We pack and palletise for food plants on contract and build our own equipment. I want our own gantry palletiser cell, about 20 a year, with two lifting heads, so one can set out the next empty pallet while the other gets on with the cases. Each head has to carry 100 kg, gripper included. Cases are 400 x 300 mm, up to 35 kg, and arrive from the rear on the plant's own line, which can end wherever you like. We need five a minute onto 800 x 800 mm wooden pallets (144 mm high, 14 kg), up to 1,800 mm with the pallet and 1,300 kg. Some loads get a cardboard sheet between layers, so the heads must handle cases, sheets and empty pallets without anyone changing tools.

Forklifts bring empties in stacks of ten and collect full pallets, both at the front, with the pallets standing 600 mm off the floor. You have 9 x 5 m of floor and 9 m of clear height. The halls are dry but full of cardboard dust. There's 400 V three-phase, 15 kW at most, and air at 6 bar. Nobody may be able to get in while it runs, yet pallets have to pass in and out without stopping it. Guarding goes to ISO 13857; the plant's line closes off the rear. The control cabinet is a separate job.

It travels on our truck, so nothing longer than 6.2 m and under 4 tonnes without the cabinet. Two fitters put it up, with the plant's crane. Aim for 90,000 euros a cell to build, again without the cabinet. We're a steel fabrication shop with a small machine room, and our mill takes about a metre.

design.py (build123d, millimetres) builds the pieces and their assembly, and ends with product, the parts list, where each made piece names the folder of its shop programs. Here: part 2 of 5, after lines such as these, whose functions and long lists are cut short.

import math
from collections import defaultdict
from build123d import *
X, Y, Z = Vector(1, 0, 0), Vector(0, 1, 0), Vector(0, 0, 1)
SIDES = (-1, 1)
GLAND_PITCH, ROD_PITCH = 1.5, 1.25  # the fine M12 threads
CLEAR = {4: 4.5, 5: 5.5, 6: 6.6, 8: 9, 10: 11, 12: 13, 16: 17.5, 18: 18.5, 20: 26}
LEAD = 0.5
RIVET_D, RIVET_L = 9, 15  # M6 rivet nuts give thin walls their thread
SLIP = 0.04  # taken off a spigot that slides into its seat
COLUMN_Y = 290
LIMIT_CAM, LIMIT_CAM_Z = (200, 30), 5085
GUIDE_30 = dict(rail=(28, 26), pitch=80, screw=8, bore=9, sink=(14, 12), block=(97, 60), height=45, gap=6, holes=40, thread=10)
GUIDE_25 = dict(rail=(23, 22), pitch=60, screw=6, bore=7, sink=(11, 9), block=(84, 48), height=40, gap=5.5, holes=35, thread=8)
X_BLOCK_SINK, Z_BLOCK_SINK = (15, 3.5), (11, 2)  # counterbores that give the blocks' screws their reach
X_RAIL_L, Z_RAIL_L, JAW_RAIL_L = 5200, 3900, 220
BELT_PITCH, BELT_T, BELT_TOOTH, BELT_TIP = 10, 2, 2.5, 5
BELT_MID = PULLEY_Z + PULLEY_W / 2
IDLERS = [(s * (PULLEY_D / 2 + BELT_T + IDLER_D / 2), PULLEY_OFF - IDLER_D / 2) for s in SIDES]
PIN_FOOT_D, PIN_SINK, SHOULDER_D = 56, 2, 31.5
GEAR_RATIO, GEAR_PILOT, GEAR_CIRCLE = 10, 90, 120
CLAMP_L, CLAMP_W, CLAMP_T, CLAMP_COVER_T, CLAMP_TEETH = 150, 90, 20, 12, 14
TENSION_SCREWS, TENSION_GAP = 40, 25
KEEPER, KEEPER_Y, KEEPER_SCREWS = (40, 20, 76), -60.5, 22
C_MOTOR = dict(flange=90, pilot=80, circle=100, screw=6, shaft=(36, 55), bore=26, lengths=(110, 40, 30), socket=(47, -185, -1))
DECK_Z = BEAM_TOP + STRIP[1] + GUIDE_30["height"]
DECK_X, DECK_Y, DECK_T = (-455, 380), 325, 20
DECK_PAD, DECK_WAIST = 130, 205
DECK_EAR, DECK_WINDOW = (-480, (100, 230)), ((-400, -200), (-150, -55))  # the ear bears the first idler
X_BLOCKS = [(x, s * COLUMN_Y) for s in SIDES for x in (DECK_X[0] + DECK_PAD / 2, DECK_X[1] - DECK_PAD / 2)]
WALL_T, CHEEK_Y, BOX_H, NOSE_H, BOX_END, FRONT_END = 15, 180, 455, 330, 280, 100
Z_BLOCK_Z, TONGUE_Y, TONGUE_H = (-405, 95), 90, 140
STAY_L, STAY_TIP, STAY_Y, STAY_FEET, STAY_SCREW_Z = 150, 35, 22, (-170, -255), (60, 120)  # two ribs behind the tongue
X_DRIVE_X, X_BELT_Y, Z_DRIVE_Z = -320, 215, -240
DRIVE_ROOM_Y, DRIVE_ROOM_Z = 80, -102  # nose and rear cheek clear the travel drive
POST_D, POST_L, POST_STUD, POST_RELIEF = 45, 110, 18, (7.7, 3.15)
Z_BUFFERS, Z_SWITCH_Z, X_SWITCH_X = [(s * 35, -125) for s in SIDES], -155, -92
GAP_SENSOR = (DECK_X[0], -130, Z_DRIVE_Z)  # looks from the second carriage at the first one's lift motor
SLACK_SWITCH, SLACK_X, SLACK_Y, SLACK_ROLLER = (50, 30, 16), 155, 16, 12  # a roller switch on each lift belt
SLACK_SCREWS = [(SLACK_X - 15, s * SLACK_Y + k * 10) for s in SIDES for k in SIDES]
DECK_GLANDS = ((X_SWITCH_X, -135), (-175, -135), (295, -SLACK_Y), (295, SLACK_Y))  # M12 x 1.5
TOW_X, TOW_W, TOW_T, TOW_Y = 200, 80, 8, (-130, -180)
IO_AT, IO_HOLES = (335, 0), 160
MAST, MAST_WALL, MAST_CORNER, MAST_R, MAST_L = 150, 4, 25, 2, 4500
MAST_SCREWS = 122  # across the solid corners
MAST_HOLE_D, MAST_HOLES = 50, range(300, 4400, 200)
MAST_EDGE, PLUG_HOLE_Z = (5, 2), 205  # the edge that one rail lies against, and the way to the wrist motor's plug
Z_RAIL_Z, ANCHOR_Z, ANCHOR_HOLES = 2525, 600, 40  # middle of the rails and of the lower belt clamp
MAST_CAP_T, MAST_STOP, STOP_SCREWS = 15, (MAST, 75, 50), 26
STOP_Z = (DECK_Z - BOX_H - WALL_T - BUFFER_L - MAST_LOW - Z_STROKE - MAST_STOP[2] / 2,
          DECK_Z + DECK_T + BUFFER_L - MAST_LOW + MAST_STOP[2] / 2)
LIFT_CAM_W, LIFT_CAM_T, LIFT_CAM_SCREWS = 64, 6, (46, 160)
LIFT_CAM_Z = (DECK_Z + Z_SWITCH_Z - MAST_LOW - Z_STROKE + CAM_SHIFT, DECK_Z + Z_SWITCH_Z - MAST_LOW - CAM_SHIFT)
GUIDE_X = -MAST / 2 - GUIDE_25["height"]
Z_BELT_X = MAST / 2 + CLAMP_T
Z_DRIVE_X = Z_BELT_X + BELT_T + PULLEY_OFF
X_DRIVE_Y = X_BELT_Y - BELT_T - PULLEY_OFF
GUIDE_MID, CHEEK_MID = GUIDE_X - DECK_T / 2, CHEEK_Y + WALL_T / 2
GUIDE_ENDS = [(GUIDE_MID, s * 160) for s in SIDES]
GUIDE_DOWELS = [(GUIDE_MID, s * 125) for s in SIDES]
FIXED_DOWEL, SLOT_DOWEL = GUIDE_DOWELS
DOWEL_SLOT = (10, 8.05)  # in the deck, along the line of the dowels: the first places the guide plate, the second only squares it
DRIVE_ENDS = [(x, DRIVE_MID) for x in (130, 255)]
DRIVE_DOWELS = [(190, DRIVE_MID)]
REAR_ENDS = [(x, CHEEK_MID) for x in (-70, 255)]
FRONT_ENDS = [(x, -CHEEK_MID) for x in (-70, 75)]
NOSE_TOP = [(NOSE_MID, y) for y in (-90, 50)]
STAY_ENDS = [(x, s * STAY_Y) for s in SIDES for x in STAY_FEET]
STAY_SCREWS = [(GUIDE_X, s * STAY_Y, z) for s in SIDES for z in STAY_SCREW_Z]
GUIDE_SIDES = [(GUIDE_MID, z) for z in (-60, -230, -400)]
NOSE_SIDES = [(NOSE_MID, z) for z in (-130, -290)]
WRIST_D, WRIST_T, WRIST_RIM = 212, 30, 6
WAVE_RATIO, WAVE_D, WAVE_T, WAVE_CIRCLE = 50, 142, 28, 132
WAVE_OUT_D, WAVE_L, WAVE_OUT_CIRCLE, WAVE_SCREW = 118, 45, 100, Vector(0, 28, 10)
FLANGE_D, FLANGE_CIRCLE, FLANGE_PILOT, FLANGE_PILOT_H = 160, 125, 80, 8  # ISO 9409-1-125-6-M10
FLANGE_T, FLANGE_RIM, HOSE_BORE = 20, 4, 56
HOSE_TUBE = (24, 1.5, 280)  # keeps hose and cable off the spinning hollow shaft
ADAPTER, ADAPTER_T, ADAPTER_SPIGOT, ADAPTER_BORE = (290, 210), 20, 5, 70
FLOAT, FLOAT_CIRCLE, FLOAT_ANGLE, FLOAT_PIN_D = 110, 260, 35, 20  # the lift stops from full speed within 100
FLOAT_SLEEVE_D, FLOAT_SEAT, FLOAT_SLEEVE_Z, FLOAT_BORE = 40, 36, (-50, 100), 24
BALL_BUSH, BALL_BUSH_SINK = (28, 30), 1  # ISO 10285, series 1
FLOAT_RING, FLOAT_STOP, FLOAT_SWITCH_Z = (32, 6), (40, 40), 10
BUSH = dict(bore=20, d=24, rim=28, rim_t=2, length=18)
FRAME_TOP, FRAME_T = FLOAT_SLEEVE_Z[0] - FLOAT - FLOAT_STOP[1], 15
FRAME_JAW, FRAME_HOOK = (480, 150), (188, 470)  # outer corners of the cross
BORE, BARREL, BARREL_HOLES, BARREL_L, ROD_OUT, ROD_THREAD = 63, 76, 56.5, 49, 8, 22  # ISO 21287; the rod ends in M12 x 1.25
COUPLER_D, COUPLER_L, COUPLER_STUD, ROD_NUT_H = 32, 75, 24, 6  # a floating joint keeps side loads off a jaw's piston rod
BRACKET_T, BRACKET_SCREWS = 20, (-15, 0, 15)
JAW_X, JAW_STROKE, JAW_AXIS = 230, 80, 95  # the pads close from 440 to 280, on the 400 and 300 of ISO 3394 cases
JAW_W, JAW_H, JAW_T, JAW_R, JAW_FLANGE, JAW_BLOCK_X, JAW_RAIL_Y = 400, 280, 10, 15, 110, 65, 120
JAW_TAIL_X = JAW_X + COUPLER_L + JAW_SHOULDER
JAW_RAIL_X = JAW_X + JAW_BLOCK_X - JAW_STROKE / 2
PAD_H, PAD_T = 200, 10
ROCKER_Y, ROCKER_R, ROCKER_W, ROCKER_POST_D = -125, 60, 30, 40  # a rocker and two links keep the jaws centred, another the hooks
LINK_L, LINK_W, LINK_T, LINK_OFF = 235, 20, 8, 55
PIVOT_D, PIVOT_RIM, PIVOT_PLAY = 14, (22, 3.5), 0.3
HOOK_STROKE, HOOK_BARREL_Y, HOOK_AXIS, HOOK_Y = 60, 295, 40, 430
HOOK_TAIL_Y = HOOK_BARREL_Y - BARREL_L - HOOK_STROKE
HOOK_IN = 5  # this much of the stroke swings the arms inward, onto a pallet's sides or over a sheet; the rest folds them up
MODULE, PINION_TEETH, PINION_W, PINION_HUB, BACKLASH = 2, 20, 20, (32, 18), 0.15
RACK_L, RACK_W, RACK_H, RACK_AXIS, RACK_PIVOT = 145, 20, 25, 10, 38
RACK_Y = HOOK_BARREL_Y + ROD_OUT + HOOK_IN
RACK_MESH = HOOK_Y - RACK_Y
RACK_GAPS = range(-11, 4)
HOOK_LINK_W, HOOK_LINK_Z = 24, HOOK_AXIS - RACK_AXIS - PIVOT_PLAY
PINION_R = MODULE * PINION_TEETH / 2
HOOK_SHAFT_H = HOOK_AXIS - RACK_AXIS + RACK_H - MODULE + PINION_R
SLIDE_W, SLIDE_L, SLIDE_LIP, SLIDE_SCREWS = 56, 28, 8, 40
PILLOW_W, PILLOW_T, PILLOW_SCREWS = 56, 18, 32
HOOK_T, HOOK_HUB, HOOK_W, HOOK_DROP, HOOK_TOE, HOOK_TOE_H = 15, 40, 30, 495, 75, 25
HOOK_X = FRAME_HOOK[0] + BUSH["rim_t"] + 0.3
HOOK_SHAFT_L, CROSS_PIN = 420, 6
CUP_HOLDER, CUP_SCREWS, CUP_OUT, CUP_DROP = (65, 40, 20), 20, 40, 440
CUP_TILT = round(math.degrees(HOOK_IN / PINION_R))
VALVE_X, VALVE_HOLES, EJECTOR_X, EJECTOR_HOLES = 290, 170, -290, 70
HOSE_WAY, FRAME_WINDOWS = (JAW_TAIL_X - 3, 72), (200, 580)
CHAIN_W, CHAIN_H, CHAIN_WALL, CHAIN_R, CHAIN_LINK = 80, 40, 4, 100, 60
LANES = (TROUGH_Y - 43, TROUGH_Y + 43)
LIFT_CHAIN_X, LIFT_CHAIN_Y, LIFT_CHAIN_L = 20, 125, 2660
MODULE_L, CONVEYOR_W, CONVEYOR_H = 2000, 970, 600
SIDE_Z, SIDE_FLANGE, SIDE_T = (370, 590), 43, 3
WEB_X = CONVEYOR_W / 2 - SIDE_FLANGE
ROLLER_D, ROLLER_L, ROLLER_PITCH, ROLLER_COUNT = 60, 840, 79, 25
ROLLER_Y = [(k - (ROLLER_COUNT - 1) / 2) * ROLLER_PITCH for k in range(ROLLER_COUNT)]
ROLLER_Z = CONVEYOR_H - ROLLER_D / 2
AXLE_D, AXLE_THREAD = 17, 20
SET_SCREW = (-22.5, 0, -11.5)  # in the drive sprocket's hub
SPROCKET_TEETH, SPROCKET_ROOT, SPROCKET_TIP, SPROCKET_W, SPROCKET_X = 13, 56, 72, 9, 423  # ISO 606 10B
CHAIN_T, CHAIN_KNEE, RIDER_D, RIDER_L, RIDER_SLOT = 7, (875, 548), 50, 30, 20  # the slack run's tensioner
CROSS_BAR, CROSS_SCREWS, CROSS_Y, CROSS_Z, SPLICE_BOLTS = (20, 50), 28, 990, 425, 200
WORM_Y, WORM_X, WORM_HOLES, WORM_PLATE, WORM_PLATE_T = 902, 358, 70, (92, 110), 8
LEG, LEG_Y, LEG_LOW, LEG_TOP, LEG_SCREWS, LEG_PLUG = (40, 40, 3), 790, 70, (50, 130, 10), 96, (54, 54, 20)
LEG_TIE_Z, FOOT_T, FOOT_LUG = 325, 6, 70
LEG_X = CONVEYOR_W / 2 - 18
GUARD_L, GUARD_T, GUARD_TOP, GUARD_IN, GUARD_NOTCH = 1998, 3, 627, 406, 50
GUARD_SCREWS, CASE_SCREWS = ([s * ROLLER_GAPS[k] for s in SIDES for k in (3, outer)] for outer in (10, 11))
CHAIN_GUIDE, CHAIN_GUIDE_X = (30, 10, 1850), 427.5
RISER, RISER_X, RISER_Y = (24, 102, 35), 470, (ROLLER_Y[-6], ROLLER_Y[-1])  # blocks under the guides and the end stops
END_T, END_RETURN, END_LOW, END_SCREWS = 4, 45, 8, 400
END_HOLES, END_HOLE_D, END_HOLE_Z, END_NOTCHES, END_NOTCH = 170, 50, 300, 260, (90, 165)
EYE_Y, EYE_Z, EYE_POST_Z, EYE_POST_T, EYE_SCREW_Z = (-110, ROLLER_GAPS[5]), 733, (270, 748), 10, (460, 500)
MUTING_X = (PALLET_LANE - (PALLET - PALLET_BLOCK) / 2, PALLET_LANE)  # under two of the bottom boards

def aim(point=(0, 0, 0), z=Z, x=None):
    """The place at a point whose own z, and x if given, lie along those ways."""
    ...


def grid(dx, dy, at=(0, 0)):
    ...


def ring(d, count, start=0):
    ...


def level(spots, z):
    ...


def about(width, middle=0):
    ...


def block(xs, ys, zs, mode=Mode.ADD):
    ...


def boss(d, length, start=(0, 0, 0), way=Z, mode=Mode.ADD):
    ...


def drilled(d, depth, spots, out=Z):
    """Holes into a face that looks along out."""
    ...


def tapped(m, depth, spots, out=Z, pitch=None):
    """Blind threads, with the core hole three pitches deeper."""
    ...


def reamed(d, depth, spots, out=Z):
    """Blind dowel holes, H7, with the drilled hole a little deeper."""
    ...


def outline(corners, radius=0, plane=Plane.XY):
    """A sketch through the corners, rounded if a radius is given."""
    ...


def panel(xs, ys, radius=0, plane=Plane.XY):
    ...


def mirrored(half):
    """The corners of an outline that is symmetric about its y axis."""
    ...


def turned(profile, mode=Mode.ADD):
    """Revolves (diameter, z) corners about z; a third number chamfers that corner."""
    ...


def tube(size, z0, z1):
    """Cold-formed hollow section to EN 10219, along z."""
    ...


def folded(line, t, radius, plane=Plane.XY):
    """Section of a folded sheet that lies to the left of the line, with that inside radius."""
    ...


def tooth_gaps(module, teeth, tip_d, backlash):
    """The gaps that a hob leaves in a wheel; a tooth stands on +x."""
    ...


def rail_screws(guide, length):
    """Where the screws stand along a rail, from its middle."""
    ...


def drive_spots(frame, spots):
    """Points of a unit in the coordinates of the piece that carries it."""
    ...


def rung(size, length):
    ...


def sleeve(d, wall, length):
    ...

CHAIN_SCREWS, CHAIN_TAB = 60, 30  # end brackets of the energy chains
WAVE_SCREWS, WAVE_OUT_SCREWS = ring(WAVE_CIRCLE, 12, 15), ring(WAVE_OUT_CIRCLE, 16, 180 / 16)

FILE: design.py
def make_wave_generator():
    d = C_MOTOR["shaft"][0]
    with BuildPart() as generator:
        turned([(d, 18, LEAD), (56, 18), (56, 1), (50, 1), (50, -25), (79.8, -25), (79.8, -37), (50, -37), (50, 1 - WAVE_L), (d, 1 - WAVE_L)])
        block((0, d / 2 + 3.3), about(8), (18, -WAVE_L), Mode.SUBTRACT)
        drilled(6, 12, [WAVE_SCREW], Y)
    return generator.part


# ---------------------------------------------------------------- Carriage

X_DRIVE = aim((X_DRIVE_X, X_DRIVE_Y, 0), -Z, -X)
Z_DRIVE = aim((Z_DRIVE_X, -BELT_MID, Z_DRIVE_Z), Y, -Z)
LIFT_LEG_X = LIFT_CHAIN_X + 2 * CHAIN_R
CHAIN_POST = (20, CHAIN_W, 70)  # holds the fixed end of the mast's chain
CHAIN_POST_X = LIFT_LEG_X + CHAIN_H / 2 + CHAIN_POST[0] / 2
CHAIN_POST_SCREWS = 30


def mast_window(back):
    """The way of mast, belts and energy chain through the deck and the floor."""
    side, belts = TONGUE_Y + 6, Z_BELT_X + 12
    (x0, x1), (y0, y1) = (LIFT_CHAIN_X - CHAIN_H / 2 - 10, LIFT_LEG_X + CHAIN_H / 2 + 1), about(CHAIN_W + 20, LIFT_CHAIN_Y)
    return outline([(back, -side), (belts, -side), (belts, y0), (x1, y0), (x1, y1), (x0, y1), (x0, side), (back, side)], 10)


def drive_seat(frame):
    """Pilot bore, screw holes and idler seats of a belt drive."""
    out = frame.z_axis.direction
    drilled(GEAR_PILOT, DECK_T, drive_spots(frame, [(0, 0)]), out)
    drilled(CLEAR[8], DECK_T, drive_spots(frame, ring(GEAR_CIRCLE, 4, 45)), out)
    drilled(PIN_FOOT_D, PIN_SINK, drive_spots(frame, IDLERS), out)
    drilled(12, DECK_T, drive_spots(frame, IDLERS), out)


X_BLOCK_SCREWS = [p for at in X_BLOCKS for p in grid(GUIDE_30["holes"], GUIDE_30["holes"], at)]
Z_BLOCKS = [(s * MAST_SCREWS / 2, z) for s in SIDES for z in Z_BLOCK_Z]
Z_BLOCK_SCREWS = [(GUIDE_X - DECK_T, y, z) for at in Z_BLOCKS for y, z in grid(GUIDE_25["holes"], GUIDE_25["holes"], at)]
FLOOR_SCREWS = GUIDE_ENDS + DRIVE_ENDS + REAR_ENDS + FRONT_ENDS


def make_deck():
    (x0, x1), pad, (ear, (y0, y1)) = DECK_X, DECK_PAD, DECK_EAR
    half = [(x0, DECK_Y), (x0 + pad, DECK_Y), (x0 + pad, DECK_WAIST), (x1 - pad, DECK_WAIST), (x1 - pad, DECK_Y), (x1, DECK_Y)]
    with BuildPart() as deck:
        extrude(outline(half + [(x, -y) for x, y in reversed(half)] + [(x0, y0), (ear, y0), (ear, y1), (x0, y1)], 12), DECK_T)
        extrude(mast_window(GUIDE_X - DECK_T - 10), DECK_T, mode=Mode.SUBTRACT)
        extrude(panel(*DECK_WINDOW, 30), DECK_T, mode=Mode.SUBTRACT)
        with BuildSketch():
            with Locations(SLOT_DOWEL):
                SlotOverall(*DOWEL_SLOT, rotation=90)
        extrude(amount=DECK_T, mode=Mode.SUBTRACT)
        drive_seat(X_DRIVE)
        drilled(CLEAR[8], DECK_T, level(X_BLOCK_SCREWS + FLOOR_SCREWS + NOSE_TOP + STAY_ENDS, DECK_T))
        drilled(*X_BLOCK_SINK, level(X_BLOCK_SCREWS, DECK_T))
        drilled(8, DECK_T, level([FIXED_DOWEL] + DRIVE_DOWELS + Z_BUFFERS + [(TOW_X, y) for y in TOW_Y], DECK_T))
        drilled(6, DECK_T, level(grid(0, IO_HOLES, IO_AT) + grid(0, CHAIN_POST_SCREWS, (CHAIN_POST_X, LIFT_CHAIN_Y)), DECK_T))
        drilled(12, DECK_T, level(DECK_GLANDS, DECK_T))
        tapped(10, POST_STUD + 3, [(x1, s * COLUMN_Y, DECK_T / 2) for s in SIDES], X)
    return deck.part


def make_floor_plate():
    with BuildPart() as plate:
        extrude(panel((GUIDE_X - DECK_T, BOX_END), about(2 * (CHEEK_Y + WALL_T)), 6), WALL_T)
        extrude(mast_window(GUIDE_X + 10), WALL_T, mode=Mode.SUBTRACT)
        drilled(CLEAR[8], WALL_T, level(FLOOR_SCREWS, WALL_T))
        drilled(8, WALL_T, level(Z_BUFFERS, WALL_T))
        drilled(5, WALL_T, level(SLACK_SCREWS, WALL_T))
    return plate.part


def make_guide_plate():
    """Carries the mast's four blocks; its tongue rises through the deck."""
    corners = mirrored([(CHEEK_Y, -BOX_H), (CHEEK_Y, 0), (TONGUE_Y + 22, 0), (TONGUE_Y + 22, -22), (TONGUE_Y, -22), (TONGUE_Y, TONGUE_H)])
    with BuildPart() as plate:
        with BuildSketch(Plane.YZ.offset(GUIDE_X - DECK_T)) as face:
            Polygon(*corners, align=None)
            fillet(face.vertices().filter_by_position(Axis.Y, -23, -21), 10)
        extrude(amount=DECK_T)
        drilled(CLEAR[6], DECK_T, Z_BLOCK_SCREWS, -X)
        drilled(*Z_BLOCK_SINK, Z_BLOCK_SCREWS, -X)
        drilled(CLEAR[8], DECK_T, STAY_SCREWS, X)
        drilled(18, DECK_T, [(GUIDE_X, 0, Z_SWITCH_Z)], X)
        tapped(8, 18, level(GUIDE_ENDS, 0))
        reamed(8, 16, level(GUIDE_DOWELS, 0))
        tapped(8, 18, level(GUIDE_ENDS, -BOX_H), -Z)
        for s in SIDES:
            tapped(8, 18, [(x, s * CHEEK_Y, z) for x, z in GUIDE_SIDES], Y * s)
    return plate.part


def make_guide_stay():
    """Stands on the deck and backs the tongue, which the upper blocks push on."""
    face = GUIDE_X - DECK_T
    corners = [(face, DECK_T), (face - STAY_L, DECK_T), (face - STAY_L, DECK_T + STAY_TIP), (face - STAY_TIP, TONGUE_H), (face, TONGUE_H)]
    with BuildPart() as stay:
        extrude(outline(corners, 2, Plane.XZ), WALL_T / 2, both=True)
        tapped(8, 18, [(x, 0, DECK_T) for x in STAY_FEET], -Z)
        tapped(8, 18, [(face, 0, z) for z in STAY_SCREW_Z], X)
    return stay.part


def make_drive_plate():
    with BuildPart() as plate:
        extrude(panel((MAST / 2 + 10, BOX_END), (-BOX_H, 0), 2, Plane.XZ.offset(BELT_MID)), DECK_T)
        drive_seat(Z_DRIVE)
        drilled(6, DECK_T, drive_spots(Z_DRIVE, grid(KEEPER_SCREWS, 0, (0, KEEPER_Y))), Y)
        tapped(8, 18, level(DRIVE_ENDS, 0))
        reamed(8, 16, level(DRIVE_DOWELS, 0))
        tapped(8, 18, level(DRIVE_ENDS, -BOX_H), -Z)
    return plate.part


def make_nose_plate():
    plane = Plane.YZ.offset(DECK_X[0])
    with BuildPart() as plate:
        extrude(outline([(-CHEEK_Y, -NOSE_H), (CHEEK_Y, -NOSE_H), (CHEEK_Y, DRIVE_ROOM_Z), (DRIVE_ROOM_Y, DRIVE_ROOM_Z),
                         (DRIVE_ROOM_Y, 0), (-CHEEK_Y, 0)], 10, plane), WALL_T)
        drilled(18, WALL_T, [GAP_SENSOR], -X)
        tapped(8, 18, level(NOSE_TOP, 0))
        for s in SIDES:
            tapped(8, 18, [(x, s * CHEEK_Y, z) for x, z in NOSE_SIDES], Y * s)
    return plate.part


def cheek(side, top_edge, ends):
    """A side wall of the carriage, from the nose to the end of its top edge."""
    plane = Plane.XZ.offset(-side * CHEEK_MID)
    corners = [(DECK_X[0], -NOSE_H), *top_edge, (top_edge[-1][0], -BOX_H), (GUIDE_X - DECK_T, -BOX_H)]
    extrude(outline(corners, 10, plane), WALL_T / 2, both=True)
    extrude(panel((GUIDE_X + 50, FRONT_END - 50), (70 - BOX_H, -170), 40, plane), WALL_T, both=True, mode=Mode.SUBTRACT)
    drilled(CLEAR[8], WALL_T, [(x, side * (CHEEK_Y + WALL_T), z) for x, z in GUIDE_SIDES + NOSE_SIDES], Y * side)
    tapped(8, 18, level(ends, 0))
    tapped(8, 18, level(ends, -BOX_H), -Z)


def make_front_cheek():
    with BuildPart() as plate:
        cheek(-1, [(DECK_X[0], 0), (FRONT_END, 0)], FRONT_ENDS)
        drilled(18, WALL_T, [(X_SWITCH_X, -CHEEK_Y, LIMIT_CAM_Z - DECK_Z)], Y)
    return plate.part


def make_rear_cheek():
    step, low = GUIDE_X - DECK_T - 12, DRIVE_ROOM_Z
    with BuildPart() as plate:
        cheek(1, [(DECK_X[0], low), (step, low), (step, 0), (BOX_END, 0)], REAR_ENDS)
    return plate.part


SLACK_ROLLER_X = Z_BELT_X + BELT_T + 0.05 + SLACK_ROLLER / 2 - SLACK_X
SLACK_MOUTH = Vector(SLACK_SWITCH[0] / 2 + 10, 0, -SLACK_SWITCH[2] / 2)


def make_belt_switch():
    """Hangs under z = 0. The taut belt holds its plunger in; a slack or broken one lets it out."""
    length, wide, thick = SLACK_SWITCH
    with BuildPart() as body:
        extrude(panel(about(length), about(wide), 2), -thick)
        drilled(8.1, 20, [(-length / 2, 0, -thick / 2)], -X)
        boss(10, 10, SLACK_MOUTH, -X)
        drilled(CLEAR[5], thick, [(x - SLACK_X, y - SLACK_Y, 0) for x, y in SLACK_SCREWS if y > 0])
    return body.part


def make_switch_plunger():
    length, _, thick = SLACK_SWITCH
    with BuildPart() as plunger:
        boss(8, 15 - length / 2 - SLACK_ROLLER_X, (SLACK_ROLLER_X, 0, -thick / 2), X)
        boss(SLACK_ROLLER, 5, (SLACK_ROLLER_X, -2.5, -thick / 2), Y)
    return plunger.part


def tow_arm(lane):
    with BuildPart() as arm:
        extrude(panel(about(TOW_W), (lane - CHAIN_W / 2, TOW_Y[0] + 20), 6), TOW_T)
        drilled(CLEAR[8], TOW_T, [(0, y, TOW_T) for y in TOW_Y])
        drilled(6, TOW_T, level(grid(0, CHAIN_SCREWS, (0, lane)), TOW_T))
    return arm.part


def make_long_tow_arm():
    return tow_arm(LANES[0])


def make_short_tow_arm():
    return tow_arm(LANES[1])


def make_chain_post():
    thick, wide, high = CHAIN_POST
    with BuildPart() as post:
        block(about(thick), about(wide), (0, high))
        drilled(CLEAR[6], high, level(grid(0, CHAIN_POST_SCREWS), high))
        drilled(6, thick, [(thick / 2, s * CHAIN_SCREWS / 2, high - CHAIN_TAB / 2) for s in SIDES], X)
    return post.part


def chain_links(length, tab):
    """A straight of energy chain along +x, with an end bracket before x = 0 on its lower (-1) or upper (1) side."""
    block((0, length), about(CHAIN_W), about(CHAIN_H))
    block((0, length), about(CHAIN_W - 2 * CHAIN_WALL), about(CHAIN_H - 2 * CHAIN_WALL), Mode.SUBTRACT)
    with Locations(*[(x, 0) for x in range(CHAIN_LINK // 2, int(length) - 20, CHAIN_LINK)]):
        Box(CHAIN_LINK / 2, CHAIN_W - 2 * CHAIN_WALL, CHAIN_H, mode=Mode.SUBTRACT)
    block((-CHAIN_TAB, 0), about(CHAIN_W), (tab * CHAIN_H / 2, tab * (CHAIN_H / 2 - CHAIN_WALL)))
    drilled(CLEAR[6], CHAIN_H, level(grid(0, CHAIN_SCREWS, (-CHAIN_TAB / 2, 0)), CHAIN_H / 2))


def make_chain_run(length, tab):
    # The straight along which a chain unrolls, drawn over the bend's whole travel
    with BuildPart() as run:
        chain_links(length, tab)
        block((CHAIN_LINK / 2, length), about(CHAIN_W - 2 * CHAIN_WALL), (0, CHAIN_H), Mode.SUBTRACT)
    return run.part


def make_chain_bend(length, tab):
    """The carriage's end of a chain, and its bend down to where it meets the straight."""
    with BuildPart() as bend:
        chain_links(length, tab)
        with BuildSketch(Plane.YZ.offset(length)):
            Rectangle(CHAIN_W, CHAIN_H)
            Rectangle(CHAIN_W - 2 * CHAIN_WALL, CHAIN_H - 2 * CHAIN_WALL, mode=Mode.SUBTRACT)
        revolve(axis=Axis((length, 0, -CHAIN_R), Y), revolution_arc=180)
        with Locations(*[Pos(length, 0, -CHAIN_R) * Rot(0, a, 0) * Pos(0, 0, CHAIN_R) for a in range(18, 120, 32)]):
            Box(CHAIN_LINK / 2, CHAIN_W - 2 * CHAIN_WALL, CHAIN_H + 10, mode=Mode.SUBTRACT)
        block(about(4 * CHAIN_R, length), about(CHAIN_W), (-3 * CHAIN_R, CHAIN_H / 2 + 0.2 - 2 * CHAIN_R), Mode.SUBTRACT)
    return bend.part


# ---------------------------------------------------------------- Mast and wrist

def mast_void():
    """Corners of the mast's hollow, between its four solid corners."""
    wall, corner = MAST / 2 - MAST_WALL, MAST / 2 - MAST_CORNER
    return mirrored([(corner - 5, -wall), (corner, 5 - wall), (corner, -corner - 4), (corner + 4, -corner), (wall - 5, -corner),
                     (wall, 5 - corner), (wall, corner - 5), (wall - 5, corner), (corner + 4, corner), (corner, corner + 4),
                     (corner, wall - 5), (corner - 5, wall)])


def mast_skin():
    half, rail_y, (wide, high) = MAST / 2, (MAST_SCREWS - GUIDE_25["rail"][0]) / 2, MAST_EDGE
    corners = mirrored([(half - MAST_R, -half), (half, MAST_R - half), (half, half - MAST_R), (half - MAST_R, half)])
    edge = [(-half, rail_y), (-half - high, rail_y), (-half - high, rail_y - wide), (-half, rail_y - wide)]
    return corners[:6] + edge + corners[6:]


MAST_ENDS = grid(MAST_SCREWS, MAST_SCREWS)
STOP_HOLES = [p for z in STOP_Z for p in grid(MAST_SCREWS, STOP_SCREWS, (0, z))]
CAP_POST_X = LIFT_CHAIN_X - CHAIN_H / 2 - CHAIN_POST[0] / 2


def make_mast():
    with BuildPart() as mast:
        extrude(outline(mast_skin()), MAST_L)
        extrude(outline(mast_void()), MAST_L, mode=Mode.SUBTRACT)
        drilled(MAST_HOLE_D, MAST, [(0, MAST / 2, z) for z in MAST_HOLES], Y)
        drilled(MAST_HOLE_D, MAST_WALL, [(MAST / 2, 0, PLUG_HOLE_Z)], X)
        tapped(6, 14, [(-MAST / 2, s * MAST_SCREWS / 2, Z_RAIL_Z + z) for s in SIDES for z in rail_screws(GUIDE_25, Z_RAIL_L)], -X)
        tapped(10, 17.5, [(MAST / 2, y, z) for y, z in grid(MAST_SCREWS, ANCHOR_HOLES, (0, ANCHOR_Z))], X)
        tapped(10, 17.5, [(x, -MAST / 2, z) for x, z in STOP_HOLES], -Y)
        drilled(4, MAST_WALL, [(-MAST / 2, y, z) for at in LIFT_CAM_Z for y, z in grid(*LIFT_CAM_SCREWS, (0, at))], -X)
        tapped(10, 25, level(MAST_ENDS, MAST_L))
        tapped(10, 25, level(MAST_ENDS, 0), -Z)
    return mast.part


def make_lift_cam():
    with BuildPart() as cam:
        extrude(panel(about(LIFT_CAM_W), about(LIMIT_CAM[0]), 4), LIFT_CAM_T)
        drilled(CLEAR[4], LIFT_CAM_T, level(grid(*LIFT_CAM_SCREWS), LIFT_CAM_T))
    return cam.part


def make_mast_cap():
    """Takes the belts' tension screws and the moving end of the energy chain."""
    half, ear_x, ear_y = MAST / 2, CAP_POST_X + CHAIN_POST[0] / 2 - 1, LIFT_CHAIN_Y + CHAIN_W / 2
    with BuildPart() as cap:
        extrude(outline([(-half, -half), (Z_BELT_X + 10, -half), (Z_BELT_X + 10, half),
                         (ear_x, half), (ear_x, ear_y), (-half, ear_y)], 10), MAST_CAP_T)
        extrude(panel(about(80), about(80), 20), MAST_CAP_T, mode=Mode.SUBTRACT)
        drilled(CLEAR[10], MAST_CAP_T, level(MAST_ENDS + grid(0, TENSION_SCREWS, (Z_BELT_X - CLAMP_T / 2, 0)), MAST_CAP_T))
        drilled(6, MAST_CAP_T, level(grid(0, CHAIN_POST_SCREWS, (CAP_POST_X, LIFT_CHAIN_Y)), MAST_CAP_T))
    return cap.part


def make_mast_stop():
    wide, out, high = MAST_STOP
    with BuildPart() as stop:
        block(about(wide), (-out, 0), about(high))
        drilled(CLEAR[10], out, [(x, 0, z) for x, z in grid(MAST_SCREWS, STOP_SCREWS)], Y)
    return stop.part


def make_wrist_housing():
    low = -WRIST_T - WRIST_RIM
    with BuildPart() as housing:
        turned([(C_MOTOR["pilot"], 0, LEAD), (WRIST_D, 0, 1), (WRIST_D, low, 4), (WAVE_D, low, LEAD), (WAVE_D, -WRIST_T),
                (C_MOTOR["pilot"], -WRIST_T, LEAD)])
        drilled(CLEAR[10], -low, level(MAST_ENDS, 0))
        tapped(6, 15, level(ring(C_MOTOR["circle"], 4, 45), 0))
        tapped(5, 14, level(WAVE_SCREWS, -WRIST_T), -Z)
        drilled(9, WRIST_D / 2, [(0, WRIST_D / 2, WAVE_SCREW.Z - WRIST_T)], Y)  # way to the reducer's set screw
    return housing.part


FLANGE_SCREWS, FLANGE_DOWEL, FLANGE_SINK = ring(FLANGE_CIRCLE, 6, 30), ring(FLANGE_CIRCLE, 1), 5.5


def make_tool_flange():
    top, seat = FLANGE_T + FLANGE_RIM, HOSE_TUBE[0] + 0.2
    with BuildPart() as flange:
        turned([(FLANGE_PILOT, 0, LEAD), (FLANGE_D, 0, 1), (FLANGE_D, top, 1), (WAVE_OUT_D, top, LEAD), (WAVE_OUT_D, FLANGE_T),
                (seat, FLANGE_T, LEAD), (seat, FLANGE_PILOT_H, LEAD), (FLANGE_PILOT, FLANGE_PILOT_H)])
        drilled(CLEAR[5], FLANGE_T, level(WAVE_OUT_SCREWS, 0), -Z)
        drilled(9.5, FLANGE_SINK, level(WAVE_OUT_SCREWS, 0), -Z)
        tapped(10, 14.5, level(FLANGE_SCREWS, 0), -Z)
        reamed(10, 12, level(FLANGE_DOWEL, 0), -Z)
    return flange.part


def make_hose_tube():
    return sleeve(*HOSE_TUBE)


# ---------------------------------------------------------------- Gripper

FLOAT_PINS, FLOAT_SWITCH = [p for s in SIDES for p in ring(FLOAT_CIRCLE, 2, s * FLOAT_ANGLE)], (FLOAT_CIRCLE / 2, 0)
PILLOW_X = FRAME_HOOK[0] - PILLOW_T / 2


def make_rotary_plate():
    with BuildPart() as plate:
        extrude(panel(about(ADAPTER[0]), about(ADAPTER[1]), 30), -ADAPTER_T)
        drilled(ADAPTER_BORE, ADAPTER_T, [(0, 0, 0)])
        drilled(CLEAR[10], ADAPTER_T, level(FLANGE_SCREWS, 0))
        drilled(10, ADAPTER_T, level(FLANGE_DOWEL, 0))
        drilled(FLOAT_SEAT, ADAPTER_T, level(FLOAT_PINS, 0))
        drilled(18, ADAPTER_T, level([FLOAT_SWITCH], 0))
    return plate.part


def make_centring_ring():
    """Pressed into the rotary plate; its rim enters the tool flange's pilot."""
    d = ADAPTER_BORE + 0.08
    with BuildPart() as spigot:
        turned([(HOSE_BORE, -ADAPTER_T, 3), (d, -ADAPTER_T, LEAD), (d, 0), (FLANGE_PILOT - SLIP, 0),
                (FLANGE_PILOT - SLIP, ADAPTER_SPIGOT, LEAD), (HOSE_BORE, ADAPTER_SPIGOT, 1)])
    return spigot.part


def make_bush():
    """Its rim stands on z = 0."""
    with BuildPart() as bush:
        turned([(BUSH["bore"] + 0.08, -BUSH["length"], LEAD), (BUSH["d"] + 0.04, -BUSH["length"], LEAD), (BUSH["d"] + 0.04, 0),
                (BUSH["rim"], 0), (BUSH["rim"], BUSH["rim_t"]), (BUSH["bore"] + 0.08, BUSH["rim_t"], LEAD)])
    return bush.part


def make_float_sleeve():
    """Pressed into the rotary plate down to its shoulder; it has a ball bushing in each end."""
    (low, top), (seat, length), d = FLOAT_SLEEVE_Z, BALL_BUSH, FLOAT_SEAT + 0.07
    deep = length + BALL_BUSH_SINK
    with BuildPart() as guide:
        turned([(seat, low, LEAD), (d - 0.4, low, 0.3), (d - 0.4, -ADAPTER_T - 1), (d, -ADAPTER_T), (d, 0), (FLOAT_SLEEVE_D, 0, 0.3),
                (FLOAT_SLEEVE_D, top, LEAD), (seat, top, LEAD), (seat, top - deep), (FLOAT_BORE, top - deep),
                (FLOAT_BORE, low + deep), (seat, low + deep)])
    return guide.part


def make_ball_bushing():
    (d, length), bore = BALL_BUSH, FLOAT_PIN_D + 2 * SLIP
    with BuildPart() as bushing:
        turned([(bore, -length, LEAD), (d + 0.04, -length, LEAD), (d + 0.04, 0, LEAD), (bore, 0, LEAD)])
    return bushing.part


def make_float_stop():
    d, high = FLOAT_STOP
    return sleeve(d, (d - FLOAT_PIN_D) / 2 - 0.2, high)


def make_float_pin():
    top = FLOAT_SLEEVE_Z[1] - FRAME_TOP
    with BuildPart() as pin:
        turned([(0, 0), (FLOAT_PIN_D, 0, LEAD), (FLOAT_PIN_D, top, 1), (0, top)])
        tapped(10, 18, [(0, 0, top)])
        tapped(10, 18, [(0, 0, 0)], -Z)
    return pin.part


def make_float_ring():
    """Ties the four pins and lies on the sleeves. A bolt hangs from it over the switch, which drops out when it lifts."""
    wide, thick = FLOAT_RING
    with BuildPart() as hoop:
        boss(FLOAT_CIRCLE + wide, thick)
        boss(FLOAT_CIRCLE - wide, thick, mode=Mode.SUBTRACT)
        drilled(CLEAR[10], thick, level(FLOAT_PINS, thick))
        drilled(CLEAR[16], thick, level([FLOAT_SWITCH], thick))
    return hoop.part

def make_gripper_frame():
    (jaw_x, jaw_y), (hook_x, hook_y) = FRAME_JAW, FRAME_HOOK
    with BuildPart() as frame:
        with BuildSketch():
            add(outline(mirrored([(hook_x, -hook_y), (hook_x, -jaw_y), (jaw_x, -jaw_y), (jaw_x, jaw_y), (hook_x, jaw_y), (hook_x, hook_y)]), 8))
            with GridLocations(*FRAME_WINDOWS, 2, 2):
                RectangleRounded(105, 280, 20, mode=Mode.SUBTRACT)
            with Locations(*[Vector(HOSE_WAY) * s for s in SIDES]):
                RectangleRounded(44, 50, 10, mode=Mode.SUBTRACT)
            with Locations(*[Vector(FLOAT_SWITCH) * s for s in SIDES]):  # room for the float switch's plug
                RectangleRounded(100, 60, 20, mode=Mode.SUBTRACT)
        extrude(amount=FRAME_T)
        for s in SIDES:
            through = [(s * (JAW_TAIL_X + BRACKET_T / 2), y) for y in BRACKET_SCREWS]
            through += [(x, s * (HOOK_TAIL_Y - BRACKET_T / 2)) for x in BRACKET_SCREWS]
            through += grid(2 * PILLOW_X, PILLOW_SCREWS, (0, s * HOOK_Y))
            drilled(CLEAR[8], FRAME_T, level(through, FRAME_T))
            rails = [(s * JAW_RAIL_X + x, k * JAW_RAIL_Y) for k in SIDES for x in rail_screws(GUIDE_25, JAW_RAIL_L)]
            drilled(6, FRAME_T, level(rails + grid(SLIDE_SCREWS, 0, (0, s * HOOK_Y)), FRAME_T))
        drilled(6, FRAME_T, level(grid(0, VALVE_HOLES, (VALVE_X, 0)) + grid(0, EJECTOR_HOLES, (EJECTOR_X, 0)), FRAME_T))
        drilled(CLEAR[10], FRAME_T, level(FLOAT_PINS, FRAME_T))
        drilled(8, FRAME_T, [(0, y, FRAME_T) for y in (0, ROCKER_Y)])
    return frame.part


def cylinder_bracket(height):
    """The cylinder's tail bears on z = 0; the foot lies at y = -height."""
    with BuildPart() as bracket:
        extrude(panel(about(BARREL), (-height, BARREL / 2), 3), -BRACKET_T)
        drilled(CLEAR[8], BRACKET_T, level(grid(BARREL_HOLES, BARREL_HOLES), 0))
        tapped(8, 18, [(x, -height, -BRACKET_T / 2) for x in BRACKET_SCREWS], -Y)
    return bracket.part


def make_jaw_bracket():
    return cylinder_bracket(JAW_AXIS)


def make_hook_bracket():
    return cylinder_bracket(HOOK_AXIS)


def cylinder_ports(stroke):
    """Mouths of a cylinder's front and rear push-in fittings and of its position sensor; they look along +x."""
    length = BARREL_L + stroke
    return [Vector(BARREL / 2 + 12, y, z) for y, z in ((0, length - 10), (0, 10), (20, length / 2))]


def make_cylinder(stroke):
    """Its tail stands on z = 0."""
    length, (*fittings, lead) = BARREL_L + stroke, cylinder_ports(stroke)
    with BuildPart() as barrel:
        extrude(panel(about(BARREL), about(BARREL), 7), length)
        drilled(BORE, stroke + 15, [(0, 0, length - 17)])
        drilled(16.1, 17, [(0, 0, length)])
        drilled(8, 18, level(grid(BARREL_HOLES, BARREL_HOLES), 0), -Z)
        for mouth in fittings:
            boss(13, 12, mouth, -X)
        block((BARREL / 2, lead.X - 5), about(10, lead.Y), about(stroke + 15, lead.Z))  # position sensor in its slot
        boss(7, 5, lead, -X)
    return barrel.part


def make_piston(stroke):
    """Drawn in, with the barrel's tail at z = 0."""
    shoulder = BARREL_L + stroke + ROD_OUT
    with BuildPart() as rod:
        turned([(0, 17), (BORE - 0.1, 17), (BORE - 0.1, 32), (16, 32), (16, shoulder), (12, shoulder),
                (12, shoulder + ROD_THREAD, 0.6), (0, shoulder + ROD_THREAD)])
    return rod.part


def make_rod_nut():
    """ISO 4035, M12 x 1.25"""
    with BuildPart() as nut:
        hexagon(18, 0, ROD_NUT_H)
        boss(12, ROD_NUT_H, mode=Mode.SUBTRACT)
    return nut.part


def make_rod_coupler():
    """Along z from its socket for the piston rod to the end of its stud."""
    # The stud's ball, which slides and tilts in the housing, is drawn as one with it
    socket, housing, neck = 17, 43, COUPLER_L - COUPLER_STUD
    with BuildPart() as coupler:
        hexagon(19, 0, socket)
        turned([(0, socket), (COUPLER_D, socket, 1), (COUPLER_D, housing, 1), (14, housing), (14, neck), (12, neck),
                (12, COUPLER_L, 0.6), (0, COUPLER_L)])
        drilled(12, ROD_THREAD, [(0, 0, 0)], -Z)
    return coupler.part


JAW_LINE = [(JAW_FLANGE, 0), (0, 0), (0, -JAW_H)]
JAW_STUD = Vector(0, GUIDE_25["height"] - JAW_AXIS, 0)
JAW_SCREWS = [p for s in SIDES for p in grid(GUIDE_25["holes"], GUIDE_25["holes"], (JAW_BLOCK_X, s * JAW_RAIL_Y))]
ROCKER_TIP = Vector(JAW_STROKE / 2, -math.sqrt(ROCKER_R ** 2 - (JAW_STROKE / 2) ** 2))  # from the rocker's middle, with open jaws
LINK_END = Vector(ROCKER_TIP.X + math.sqrt(LINK_L ** 2 - (LINK_OFF + ROCKER_TIP.Y) ** 2), -LINK_OFF)
JAW_PIVOTS = [(LINK_END.X - JAW_X, 0, LINK_OFF + s * ROCKER_Y) for s in SIDES]


def make_jaw():
    """Its flange hangs under the guide blocks at y = 0, its face lies on x = 0."""
    with BuildPart() as jaw:
        extrude(folded(JAW_LINE, JAW_T, JAW_R), JAW_W / 2, both=True)
        drilled(CLEAR[6], JAW_T, [(x, 0, z) for x, z in JAW_SCREWS], Y)
        drilled(CLEAR[12], JAW_T, [JAW_STUD], -X)
        drilled(PIVOT_D, JAW_T, JAW_PIVOTS, Y)
    return jaw.part


def lever(length, width, thick, d, holes):
    with BuildPart() as bar:
        with BuildSketch():
            SlotCenterToCenter(length, width)
            with GridLocations(length / (holes - 1), 0, holes, 1):
                Circle(d / 2, mode=Mode.SUBTRACT)
        extrude(amount=thick)
    return bar.part


def make_rocker():
    return lever(2 * ROCKER_R, ROCKER_W, LINK_T, PIVOT_D, 3)


def make_jaw_link():
    return lever(LINK_L, LINK_W, LINK_T, 8, 2)


HOOK_THROW = HOOK_IN - HOOK_STROKE / 2
HOOK_TIP = Vector(math.sqrt(ROCKER_R ** 2 - HOOK_THROW ** 2), HOOK_THROW)  # from the rocker's middle, with the arms hanging
HOOK_PIVOT = Vector(0, RACK_Y + RACK_PIVOT)
HOOK_LINK_END = Vector(math.sqrt((HOOK_PIVOT - HOOK_TIP).length ** 2 - ROCKER_R ** 2), ROCKER_R)


def make_hook_link():
    """From the rocker along x, beside the cylinder, and round its nose to the rack."""
    half, (x, y, _) = HOOK_LINK_W / 2, HOOK_LINK_END
    with BuildPart() as link:
        extrude(outline([(-half, -half), (x + half, -half), (x + half, y + half), (x - half, y + half), (x - half, half), (-half, half)],
                        half - 1), -LINK_T)
        drilled(8, LINK_T, [(0, 0, 0)])
        drilled(PIVOT_D, LINK_T, [HOOK_LINK_END])
    return link.part


def rocker_post(high):
    with BuildPart() as post:
        turned([(CLEAR[8], 0), (ROCKER_POST_D, 0, LEAD), (ROCKER_POST_D, high, LEAD), (CLEAR[8], high)])
    return post.part


def make_rocker_post():
    return rocker_post(GUIDE_25["height"] - PIVOT_PLAY)


def make_hook_post():
    return rocker_post(HOOK_LINK_Z)


def pivot_bush(thick):
    """A screw clamps its end, z = 0, to one piece; the other, which is so thick, turns on it."""
    (rim, high), neck, d = PIVOT_RIM, -thick - 2 * PIVOT_PLAY, PIVOT_D - 2 * SLIP
    with BuildPart() as bush:
        turned([(CLEAR[8], neck - high), (rim, neck - high, LEAD), (rim, neck, 0.3), (d, neck), (d, 0, 0.3), (CLEAR[8], 0)])
    return bush.part


def make_pivot_bush():
    return pivot_bush(LINK_T)


def make_jaw_bush():
    return pivot_bush(JAW_T)


def make_jaw_pad():
    with BuildPart() as pad:
        with BuildSketch():
            RectangleRounded(JAW_W, PAD_H, 5)
        extrude(amount=PAD_T)
    return pad.part


def make_rack():
    """Along z from the piston rod's shoulder, teeth toward +y."""
    top = RACK_H - RACK_AXIS
    slope, half = math.tan(math.radians(20)), (math.pi * MODULE / 2 + BACKLASH) / 2
    gap = mirrored([(half - 1.25 * MODULE * slope, top - 2.25 * MODULE), (half + MODULE * slope, top)])
    with BuildPart() as rack:
        block(about(RACK_W), (-RACK_AXIS, top), (0, RACK_L))
        with BuildSketch(Plane.ZY):
            with Locations(*[(RACK_MESH + k * math.pi * MODULE, 0) for k in RACK_GAPS]):
                Polygon(*gap, align=None)
        extrude(amount=RACK_W, both=True, mode=Mode.SUBTRACT)
        tapped(12, ROD_THREAD + 2, [(0, 0, 0)], -Z, ROD_PITCH)
        drilled(8, RACK_H, [(0, top, RACK_PIVOT)], Y)
    return rack.part


PINION_PIN = (PINION_W + PINION_HUB[1]) / 2


def make_pinion():
    tip, (hub, hub_l), half = 2 * (PINION_R + MODULE), PINION_HUB, PINION_W / 2
    with BuildPart() as pinion:
        turned([(BUSH["bore"], -half, LEAD), (tip, -half, LEAD), (tip, half, LEAD), (hub, half), (hub, half + hub_l, LEAD),
                (BUSH["bore"], half + hub_l, LEAD)])
        extrude(tooth_gaps(MODULE, PINION_TEETH, tip, BACKLASH), half, both=True, mode=Mode.SUBTRACT)
        drilled(CROSS_PIN, hub, [(hub / 2, 0, PINION_PIN)], X)
    return pinion.part


def make_rack_slide():
    floor = HOOK_AXIS - RACK_AXIS
    with BuildPart() as slide:
        extrude(panel(about(SLIDE_W), about(SLIDE_L), 3), floor + SLIDE_LIP)
        block(about(RACK_W + 0.4), about(SLIDE_L), (floor - 0.1, floor + SLIDE_LIP), Mode.SUBTRACT)
        drilled(CLEAR[6], floor + SLIDE_LIP, level(grid(SLIDE_SCREWS, 0), floor + SLIDE_LIP))
    return slide.part


def make_pillow_block():
    with BuildPart() as pillow:
        with BuildSketch():
            Circle(PILLOW_W / 2)
            Rectangle(PILLOW_W, HOOK_SHAFT_H, align=(Align.CENTER, Align.MAX))
            Circle(BUSH["d"] / 2, mode=Mode.SUBTRACT)
        extrude(amount=PILLOW_T / 2, both=True)
        tapped(8, 18, [(s * PILLOW_SCREWS / 2, -HOOK_SHAFT_H, 0) for s in SIDES], -Y)
    return pillow.part


def make_hook_shaft():
    d = BUSH["bore"]  # bright bar, h9
    with BuildPart() as shaft:
        Cylinder(d / 2, HOOK_SHAFT_L)
        drilled(CROSS_PIN, d, [(d / 2, 0, s * (HOOK_X + HOOK_T / 2)) for s in SIDES], X)
        drilled(CROSS_PIN, d, [(0, d / 2, PINION_PIN)], Y)
    return shaft.part


CUP_SEAT = Pos(0, -CUP_DROP) * Rot(0, 0, CUP_TILT)  # the cup stands upright when the arm is swung in


def make_hook_arm():
    """Hangs along -y from its shaft; the toe points along -x, under the pallet's deck."""
    hub, half, heel = HOOK_HUB / 2, HOOK_W / 2, -HOOK_DROP - HOOK_TOE_H
    with BuildPart() as arm:
        with BuildSketch() as face:
            Polygon((hub, hub), (-hub, hub), (-hub, -3 * hub), (-half, -HOOK_DROP), (-HOOK_TOE, -HOOK_DROP),
                    (-HOOK_TOE, heel + 12), (half, heel), (hub, -3 * hub), align=None)
            fillet(face.vertices().filter_by_position(Axis.X, -hub - 1, hub + 1), 10)
            fillet(face.vertices().group_by(Axis.X)[0], 4)
            Circle(BUSH["bore"] / 2, mode=Mode.SUBTRACT)
        extrude(amount=HOOK_T / 2, both=True)
        drilled(CROSS_PIN, HOOK_HUB, [(hub, 0, 0)], X)
        drilled(6, HOOK_T, drive_spots(Pos(0, 0, HOOK_T / 2) * CUP_SEAT, grid(0, CUP_SCREWS)))
    return arm.part


def make_cup_holder():
    length, high, thick = CUP_HOLDER
    with BuildPart() as holder:
        block((-12, length - 12), about(high), about(thick))
        drilled(CLEAR[6], thick, level(grid(0, CUP_SCREWS), thick / 2))
        drilled(12, high, [(CUP_OUT, high / 2, 0)], Y)
    return holder.part


def make_suction_cup():
    """Bellows cup on a sprung stem, whose sleeve is screwed in upward from z = 0."""
    with BuildPart() as cup:
        turned([(4, 55), (9, 55), (9, 30), (12, 30), (12, 0), (18, 0), (18, -6), (11, -6), (11, -55), (20, -55), (20, -63),
                (34, -68), (22, -74), (40, -85), (36, -85), (16, -75), (4, -75)])
    return cup.part


VALVE_PORTS = [(-55, (k - 4) * 16, 50) for k in range(9)]
VALVE_INLETS = [(-55, y, 20) for y in (-22, 22, 0)]  # air, bus, float switch
VALVE_INPUTS = [(-32, (k - 2) * 24, 72) for k in range(5)]  # the four cylinders' sensors and the vacuum switch
EJECTOR_INLET, EJECTOR_PORTS, EJECTOR_SWITCH = (50, 0, 50), level(grid(40, 64), 50), (0, 0, 85)


def make_valve_terminal():
    """Five valves on a manifold, with the bus node; its ports look along -x, its inputs upward."""
    with BuildPart() as terminal:
        block(about(90), about(VALVE_HOLES + 16), (0, 8))
        block(about(90), about(150), (8, 62))
        with Locations(*[(13, (k - 2) * 28, 72) for k in range(5)]):
            Box(60, 24, 20)
        for mouth in VALVE_INPUTS:
            boss(10, 10, mouth, -Z)
        drilled(CLEAR[6], 8, level(grid(0, VALVE_HOLES), 8))
        for mouth in VALVE_PORTS + VALVE_INLETS:
            boss(13, 10, mouth, X)
    return terminal.part


def make_ejector():
    with BuildPart() as ejector:
        block(about(80), about(EJECTOR_HOLES + 16), (0, 8))
        block(about(80), about(44), (8, 62))
        boss(22, 40, (-40, 0, 30), -X)  # silencer
        boss(11, 10, EJECTOR_INLET, -X)
        boss(16, 25, EJECTOR_SWITCH, -Z)  # vacuum switch
        for mouth in EJECTOR_PORTS:
            boss(11, 10, mouth, Y * -mouth[1])
        drilled(CLEAR[6], 8, level(grid(0, EJECTOR_HOLES), 8))
    return ejector.part


# ---------------------------------------------------------------- Conveyors

SIDE_LINE = [(CONVEYOR_W / 2, SIDE_Z[1]), (WEB_X, SIDE_Z[1]), (WEB_X, SIDE_Z[0]), (CONVEYOR_W / 2, SIDE_Z[0])]
GUARD_LINE = [(GUARD_IN + GUARD_T, ROLLER_Z + 0.5), (GUARD_IN + GUARD_T, GUARD_TOP - GUARD_T), (WEB_X + 4, GUARD_TOP - GUARD_T),
              (WEB_X + 4, SIDE_Z[1]), (CONVEYOR_W / 2, SIDE_Z[1])]
CASE_LINE = [(GUARD_IN, ROLLER_Z - 0.5), (GUARD_IN, SIDE_Z[0] - GUARD_T), (CONVEYOR_W / 2, SIDE_Z[0] - GUARD_T)]
END_HALF = CONVEYOR_W / 2 + 2 * END_T + 1
END_LINE = [(-END_HALF, END_RETURN), (-END_HALF, -END_T), (END_HALF, -END_T), (END_HALF, END_RETURN)]
CROSS_BARS = [(k * CROSS_Y, CROSS_Z) for k in (-1, 0, 1)]
CROSS_BAR_SCREWS = [p for at in CROSS_BARS for p in grid(0, CROSS_SCREWS, at)]
CHAIN_CORNERS = [(ROLLER_Y[0], ROLLER_Z), CHAIN_KNEE, (WORM_Y, CROSS_Z), (ROLLER_Y[-1], ROLLER_Z)]
CHAIN_SEAT = SPROCKET_TIP / 2 + 0.05
KNEE_R = CHAIN_SEAT + CHAIN_T + 0.05 + RIDER_D / 2


def rider_spot():
    """The y and z of the chain rider, in the middle of the slack run's bend."""
    before, knee, after = (Vector(p) for p in CHAIN_CORNERS[:3])
    a, b = (before - knee).normalized(), (after - knee).normalized()
    return tuple(knee + (a + b).normalized() * KNEE_R / math.sin(math.radians(a.get_angle(b)) / 2))[:2]


def make_conveyor_side():
    """A channel along z, with y upward and its flanges outward. It has the holes of all eight places."""
    web, (rider_y, rider_z) = WEB_X + SIDE_T, rider_spot()
    with BuildPart() as side:
        extrude(folded(SIDE_LINE, SIDE_T, SIDE_T), MODULE_L / 2, both=True)
        with BuildSketch(Plane.ZY.offset(-web)):
            with Locations((-rider_y, rider_z)):
                SlotCenterToCenter(RIDER_SLOT, CLEAR[10], rotation=90)
        extrude(amount=SIDE_T, mode=Mode.SUBTRACT)
        drilled(CLEAR[10], SIDE_T, [(web, ROLLER_Z, y) for y in ROLLER_Y], X)
        drilled(CLEAR[8], SIDE_T, [(web, z, y) for y, z in CROSS_BAR_SCREWS], X)
        drilled(RIVET_D, SIDE_T, [(web, z, s * y) for s in SIDES for y in EYE_Y for z in EYE_SCREW_Z], X)
        drilled(CLEAR[8], SIDE_T, [(LEG_X, SIDE_Z[0], s * LEG_Y + k * LEG_SCREWS / 2) for s in SIDES for k in SIDES], -Y)
        drilled(RIVET_D, SIDE_T, [(LEG_X, SIDE_Z[0], y) for y in CASE_SCREWS], -Y)
        drilled(RIVET_D, SIDE_T, [(LEG_X, SIDE_Z[1], y) for y in GUARD_SCREWS], Y)
        drilled(CLEAR[10], SIDE_T, [(RISER_X, SIDE_Z[1], y) for s in SIDES for at in RISER_Y for y in about(ROLLER_PITCH, s * at)], Y)
    return side.part


def make_cross_bar():
    with BuildPart() as bar:
        Box(2 * WEB_X, *CROSS_BAR)
        for s in SIDES:
            tapped(8, 16, [(s * WEB_X, 0, k * CROSS_SCREWS / 2) for k in SIDES], X * s)
        drilled(10, CROSS_BAR[0], [(x, CROSS_BAR[0] / 2, 0) for x in about(END_SCREWS)], Y)
        drilled(CLEAR[10], CROSS_BAR[0], [(x, CROSS_BAR[0] / 2, 0) for x in about(SPLICE_BOLTS)], Y)
        tapped(6, 15, [(x, 0, CROSS_BAR[1] / 2) for x in MUTING_X])
    return bar.part


def sprocket_rim(z):
    """Teeth for 5/8 inch roller chain, their middle at z."""
    with BuildSketch(Plane.XY.offset(z)) as rim:
        Circle(SPROCKET_TIP / 2)
        with PolarLocations(SPROCKET_ROOT / 2 + 6, SPROCKET_TEETH, -90):
            Circle(6, mode=Mode.SUBTRACT)
    extrude(rim.sketch, SPROCKET_W / 2, both=True)


def make_roller():
    end = WEB_X - 6
    with BuildPart() as roller:
        turned([(AXLE_D + 0.1, -end), (ROLLER_D, -end, 2), (ROLLER_D, ROLLER_L - end, 2), (44, ROLLER_L - end), (44, end),
                (AXLE_D + 0.1, end), (AXLE_D + 0.1, end - 50), (ROLLER_D - 6, end - 50), (ROLLER_D - 6, 20 - end), (AXLE_D + 0.1, 20 - end)])
        sprocket_rim(SPROCKET_X)
        drilled(AXLE_D + 0.1, 50, [(0, 0, end)])
    return roller.part


def make_roller_axle():
    """A screw through each web holds it, so that a roller lifts out by itself."""
    with BuildPart() as axle:
        Cylinder(AXLE_D / 2, 2 * WEB_X)
        for s in SIDES:
            drilled(10, AXLE_THREAD, [(0, 0, s * WEB_X)], Z * s)
    return axle.part


def make_drive_sprocket():
    with BuildPart() as sprocket:
        sprocket_rim(0)
        boss(45, 23, (0, 0, SPROCKET_W / 2), -Z)
        drilled(25, 23, [(0, 0, SPROCKET_W / 2)])
        block((0, 15.8), about(8), about(60), Mode.SUBTRACT)
        drilled(6, 12, [SET_SCREW], -X)
    return sprocket.part


def make_roller_chain():
    # Runs over all the rollers' sprockets and round the gearmotor's; drawn as a band on the teeth's tips
    with BuildPart() as chain:
        with BuildSketch() as band:
            Polygon(*CHAIN_CORNERS, align=None)
            fillet(band.vertices().sort_by_distance(Vector(CHAIN_KNEE))[0], KNEE_R)
            inside = offset(amount=CHAIN_SEAT)
            offset(amount=CHAIN_T)
            add(inside, mode=Mode.SUBTRACT)
        extrude(amount=9, both=True)
    return chain.part


def make_chain_rider():
    with BuildPart() as rider:
        turned([(0, -RIDER_L), (RIDER_D, -RIDER_L, 1), (RIDER_D, 0, 1), (0, 0)])
        drilled(10, AXLE_THREAD, [(0, 0, 0)])
    return rider.part


WORM_FOOT = CROSS_Y - CROSS_BAR[0] / 2 - WORM_PLATE_T - WORM_Y
WORM_GLAND = Vector(-112, -20, -150)


def make_gearmotor():
    """Worm gearmotor with its output along x and its motor downward."""
    with BuildPart() as case:
        extrude(panel((-70, WORM_FOOT), about(110), 10, Plane.YZ), 45, both=True)
        boss(90, 25, (0, -20, -50), -Z)
        with BuildSketch(Plane((0, -20, -75))):
            Circle(54)
            with PolarLocations(56, 16):
                Rectangle(12, 4)
        extrude(amount=-140)
        boss(124, 50, (0, -20, -215), -Z)  # fan cowl
        block((-100, -50), about(76, WORM_GLAND.Y), about(76, WORM_GLAND.Z))  # terminal box
        boss(20, 12, WORM_GLAND, X)
        drilled(25.2, 80, [(45, 0, 0)], X)
        drilled(70.2, 24.2, [(12.1, 0, 0)], X)
        drilled(8, 15, [(x, WORM_FOOT, z) for x, z in grid(WORM_HOLES, WORM_HOLES)], Y)
    return case.part


def make_gearmotor_shaft():
    end = SPROCKET_X + SPROCKET_W / 2 - WORM_X
    with BuildPart() as shaft:
        turned([(0, -34), (25, -34), (25, -12), (70, -12), (70, 12), (25, 12), (25, end + 2, 1), (0, end + 2)])
        block((10, 15.5), about(8), (end - 22, end - 1))  # key
    return shaft.part


def make_motor_plate():
    with BuildPart() as plate:
        with BuildSketch():
            RectangleRounded(*WORM_PLATE, 8)
            with GridLocations(WORM_HOLES, WORM_HOLES, 2, 2):
                Circle(CLEAR[8] / 2, mode=Mode.SUBTRACT)
        extrude(amount=WORM_PLATE_T)
    return plate.part


GUARD_WALL = Plane.ZY.offset(-GUARD_IN - GUARD_T)


def guard_half(line):
    """Half of the chain's casing; the halves meet round the rollers' necks."""
    extrude(folded(line, GUARD_T, GUARD_T), GUARD_L / 2, both=True)
    drilled(GUARD_NOTCH, GUARD_T, [(GUARD_IN, ROLLER_Z, y) for y in ROLLER_Y], -X)


def make_chain_guard():
    with BuildPart() as guard:
        guard_half(GUARD_LINE)
        drilled(CLEAR[6], GUARD_T, [(LEG_X, SIDE_Z[1], y) for y in GUARD_SCREWS], -Y)
        drilled(CLEAR[10], GUARD_T, [(RISER_X, SIDE_Z[1], y) for s in SIDES for at in RISER_Y for y in about(ROLLER_PITCH, s * at)], -Y)
        drilled(CLEAR[5], GUARD_T, [(CHAIN_GUIDE_X, GUARD_TOP, y) for y in GUARD_SCREWS], Y)
    return guard.part


def make_guard_cap():
    (x0, top), (x1, _) = GUARD_LINE[1:3]
    with BuildPart() as cap:
        extrude(panel((x0, x1), (SIDE_Z[1] + 1, top), GUARD_T), GUARD_T / 2, both=True)
    return cap.part


def make_chain_case():
    """The gearbox covers the hole that its sprocket goes in by, and the legs close the notches in the floor."""
    with BuildPart() as case:
        guard_half(CASE_LINE)
        with BuildSketch(GUARD_WALL):
            with Locations(*CROSS_BARS):
                RectangleRounded(CROSS_BAR[0] + 3, CROSS_BAR[1] + 3, 2)
            with Locations((-WORM_Y, CROSS_Z)):
                Circle(SPROCKET_TIP / 2 + 2)
        extrude(amount=GUARD_T, mode=Mode.SUBTRACT)
        with BuildSketch(Plane.XZ.offset(-SIDE_Z[0])):
            with Locations(*grid(0, 2 * LEG_Y, (LEG_X, 0))):
                RectangleRounded(LEG_TOP[0] + 4, LEG_TOP[1] + 4, 5)
        extrude(amount=GUARD_T, mode=Mode.SUBTRACT)
        drilled(CLEAR[6], GUARD_T, [(LEG_X, SIDE_Z[0], y) for y in CASE_SCREWS], Y)
    return case.part


def make_chain_guide():
    with BuildPart() as strip:
        Box(*CHAIN_GUIDE)
        drilled(5, CHAIN_GUIDE[1], [(0, CHAIN_GUIDE[1] / 2, y) for y in GUARD_SCREWS], Y)
    return strip.part


def make_leg():
    with BuildPart() as leg:
        tube(LEG, LEG_LOW, SIDE_Z[0] - LEG_TOP[2])
    return leg.part


def make_leg_tie():
    return rung(LEG, 2 * LEG_X - LEG[0])


def make_leg_top():
    with BuildPart() as plate:
        extrude(panel(about(LEG_TOP[0]), about(LEG_TOP[1]), 5), LEG_TOP[2])
        drilled(8, LEG_TOP[2], level(grid(0, LEG_SCREWS), LEG_TOP[2]))
    return plate.part


def make_leg_plug():
    with BuildPart() as plate:
        extrude(panel(about(LEG_PLUG[0]), about(LEG_PLUG[1]), 8), LEG_PLUG[2])
        drilled(16, LEG_PLUG[2], [(0, 0, LEG_PLUG[2])])
    return plate.part


def make_levelling_foot():
    with BuildPart() as foot:
        turned([(0, 0), (100, 0), (100, FOOT_T), (30, 16), (16, 16), (16, 120, 1), (0, 120)])
        hexagon(24, 16, 12)
        extrude(panel(about(36), (0, FOOT_LUG + 18), 12), FOOT_T)
        drilled(CLEAR[10], FOOT_T, [(0, FOOT_LUG, FOOT_T)])
    return foot.part


def make_end_plate():
    """Closes the conveyor's outer end."""
    with BuildPart() as plate:
        extrude(folded(END_LINE, END_T, END_T, Plane.XY.offset(END_LOW)), CONVEYOR_H - END_LOW)
        with BuildSketch(Plane.XZ):
            with Locations(*grid(END_HOLES, 0, (0, END_HOLE_Z))):
                Circle(END_HOLE_D / 2)
            with Locations(*grid(END_NOTCHES, 0)):
                RectangleRounded(END_NOTCH[0], 2 * END_NOTCH[1], 30)
        extrude(amount=END_T, mode=Mode.SUBTRACT)
        drilled(CLEAR[10], END_T, [(x, 0, CROSS_Z) for x in about(END_SCREWS)], Y)
    return plate.part
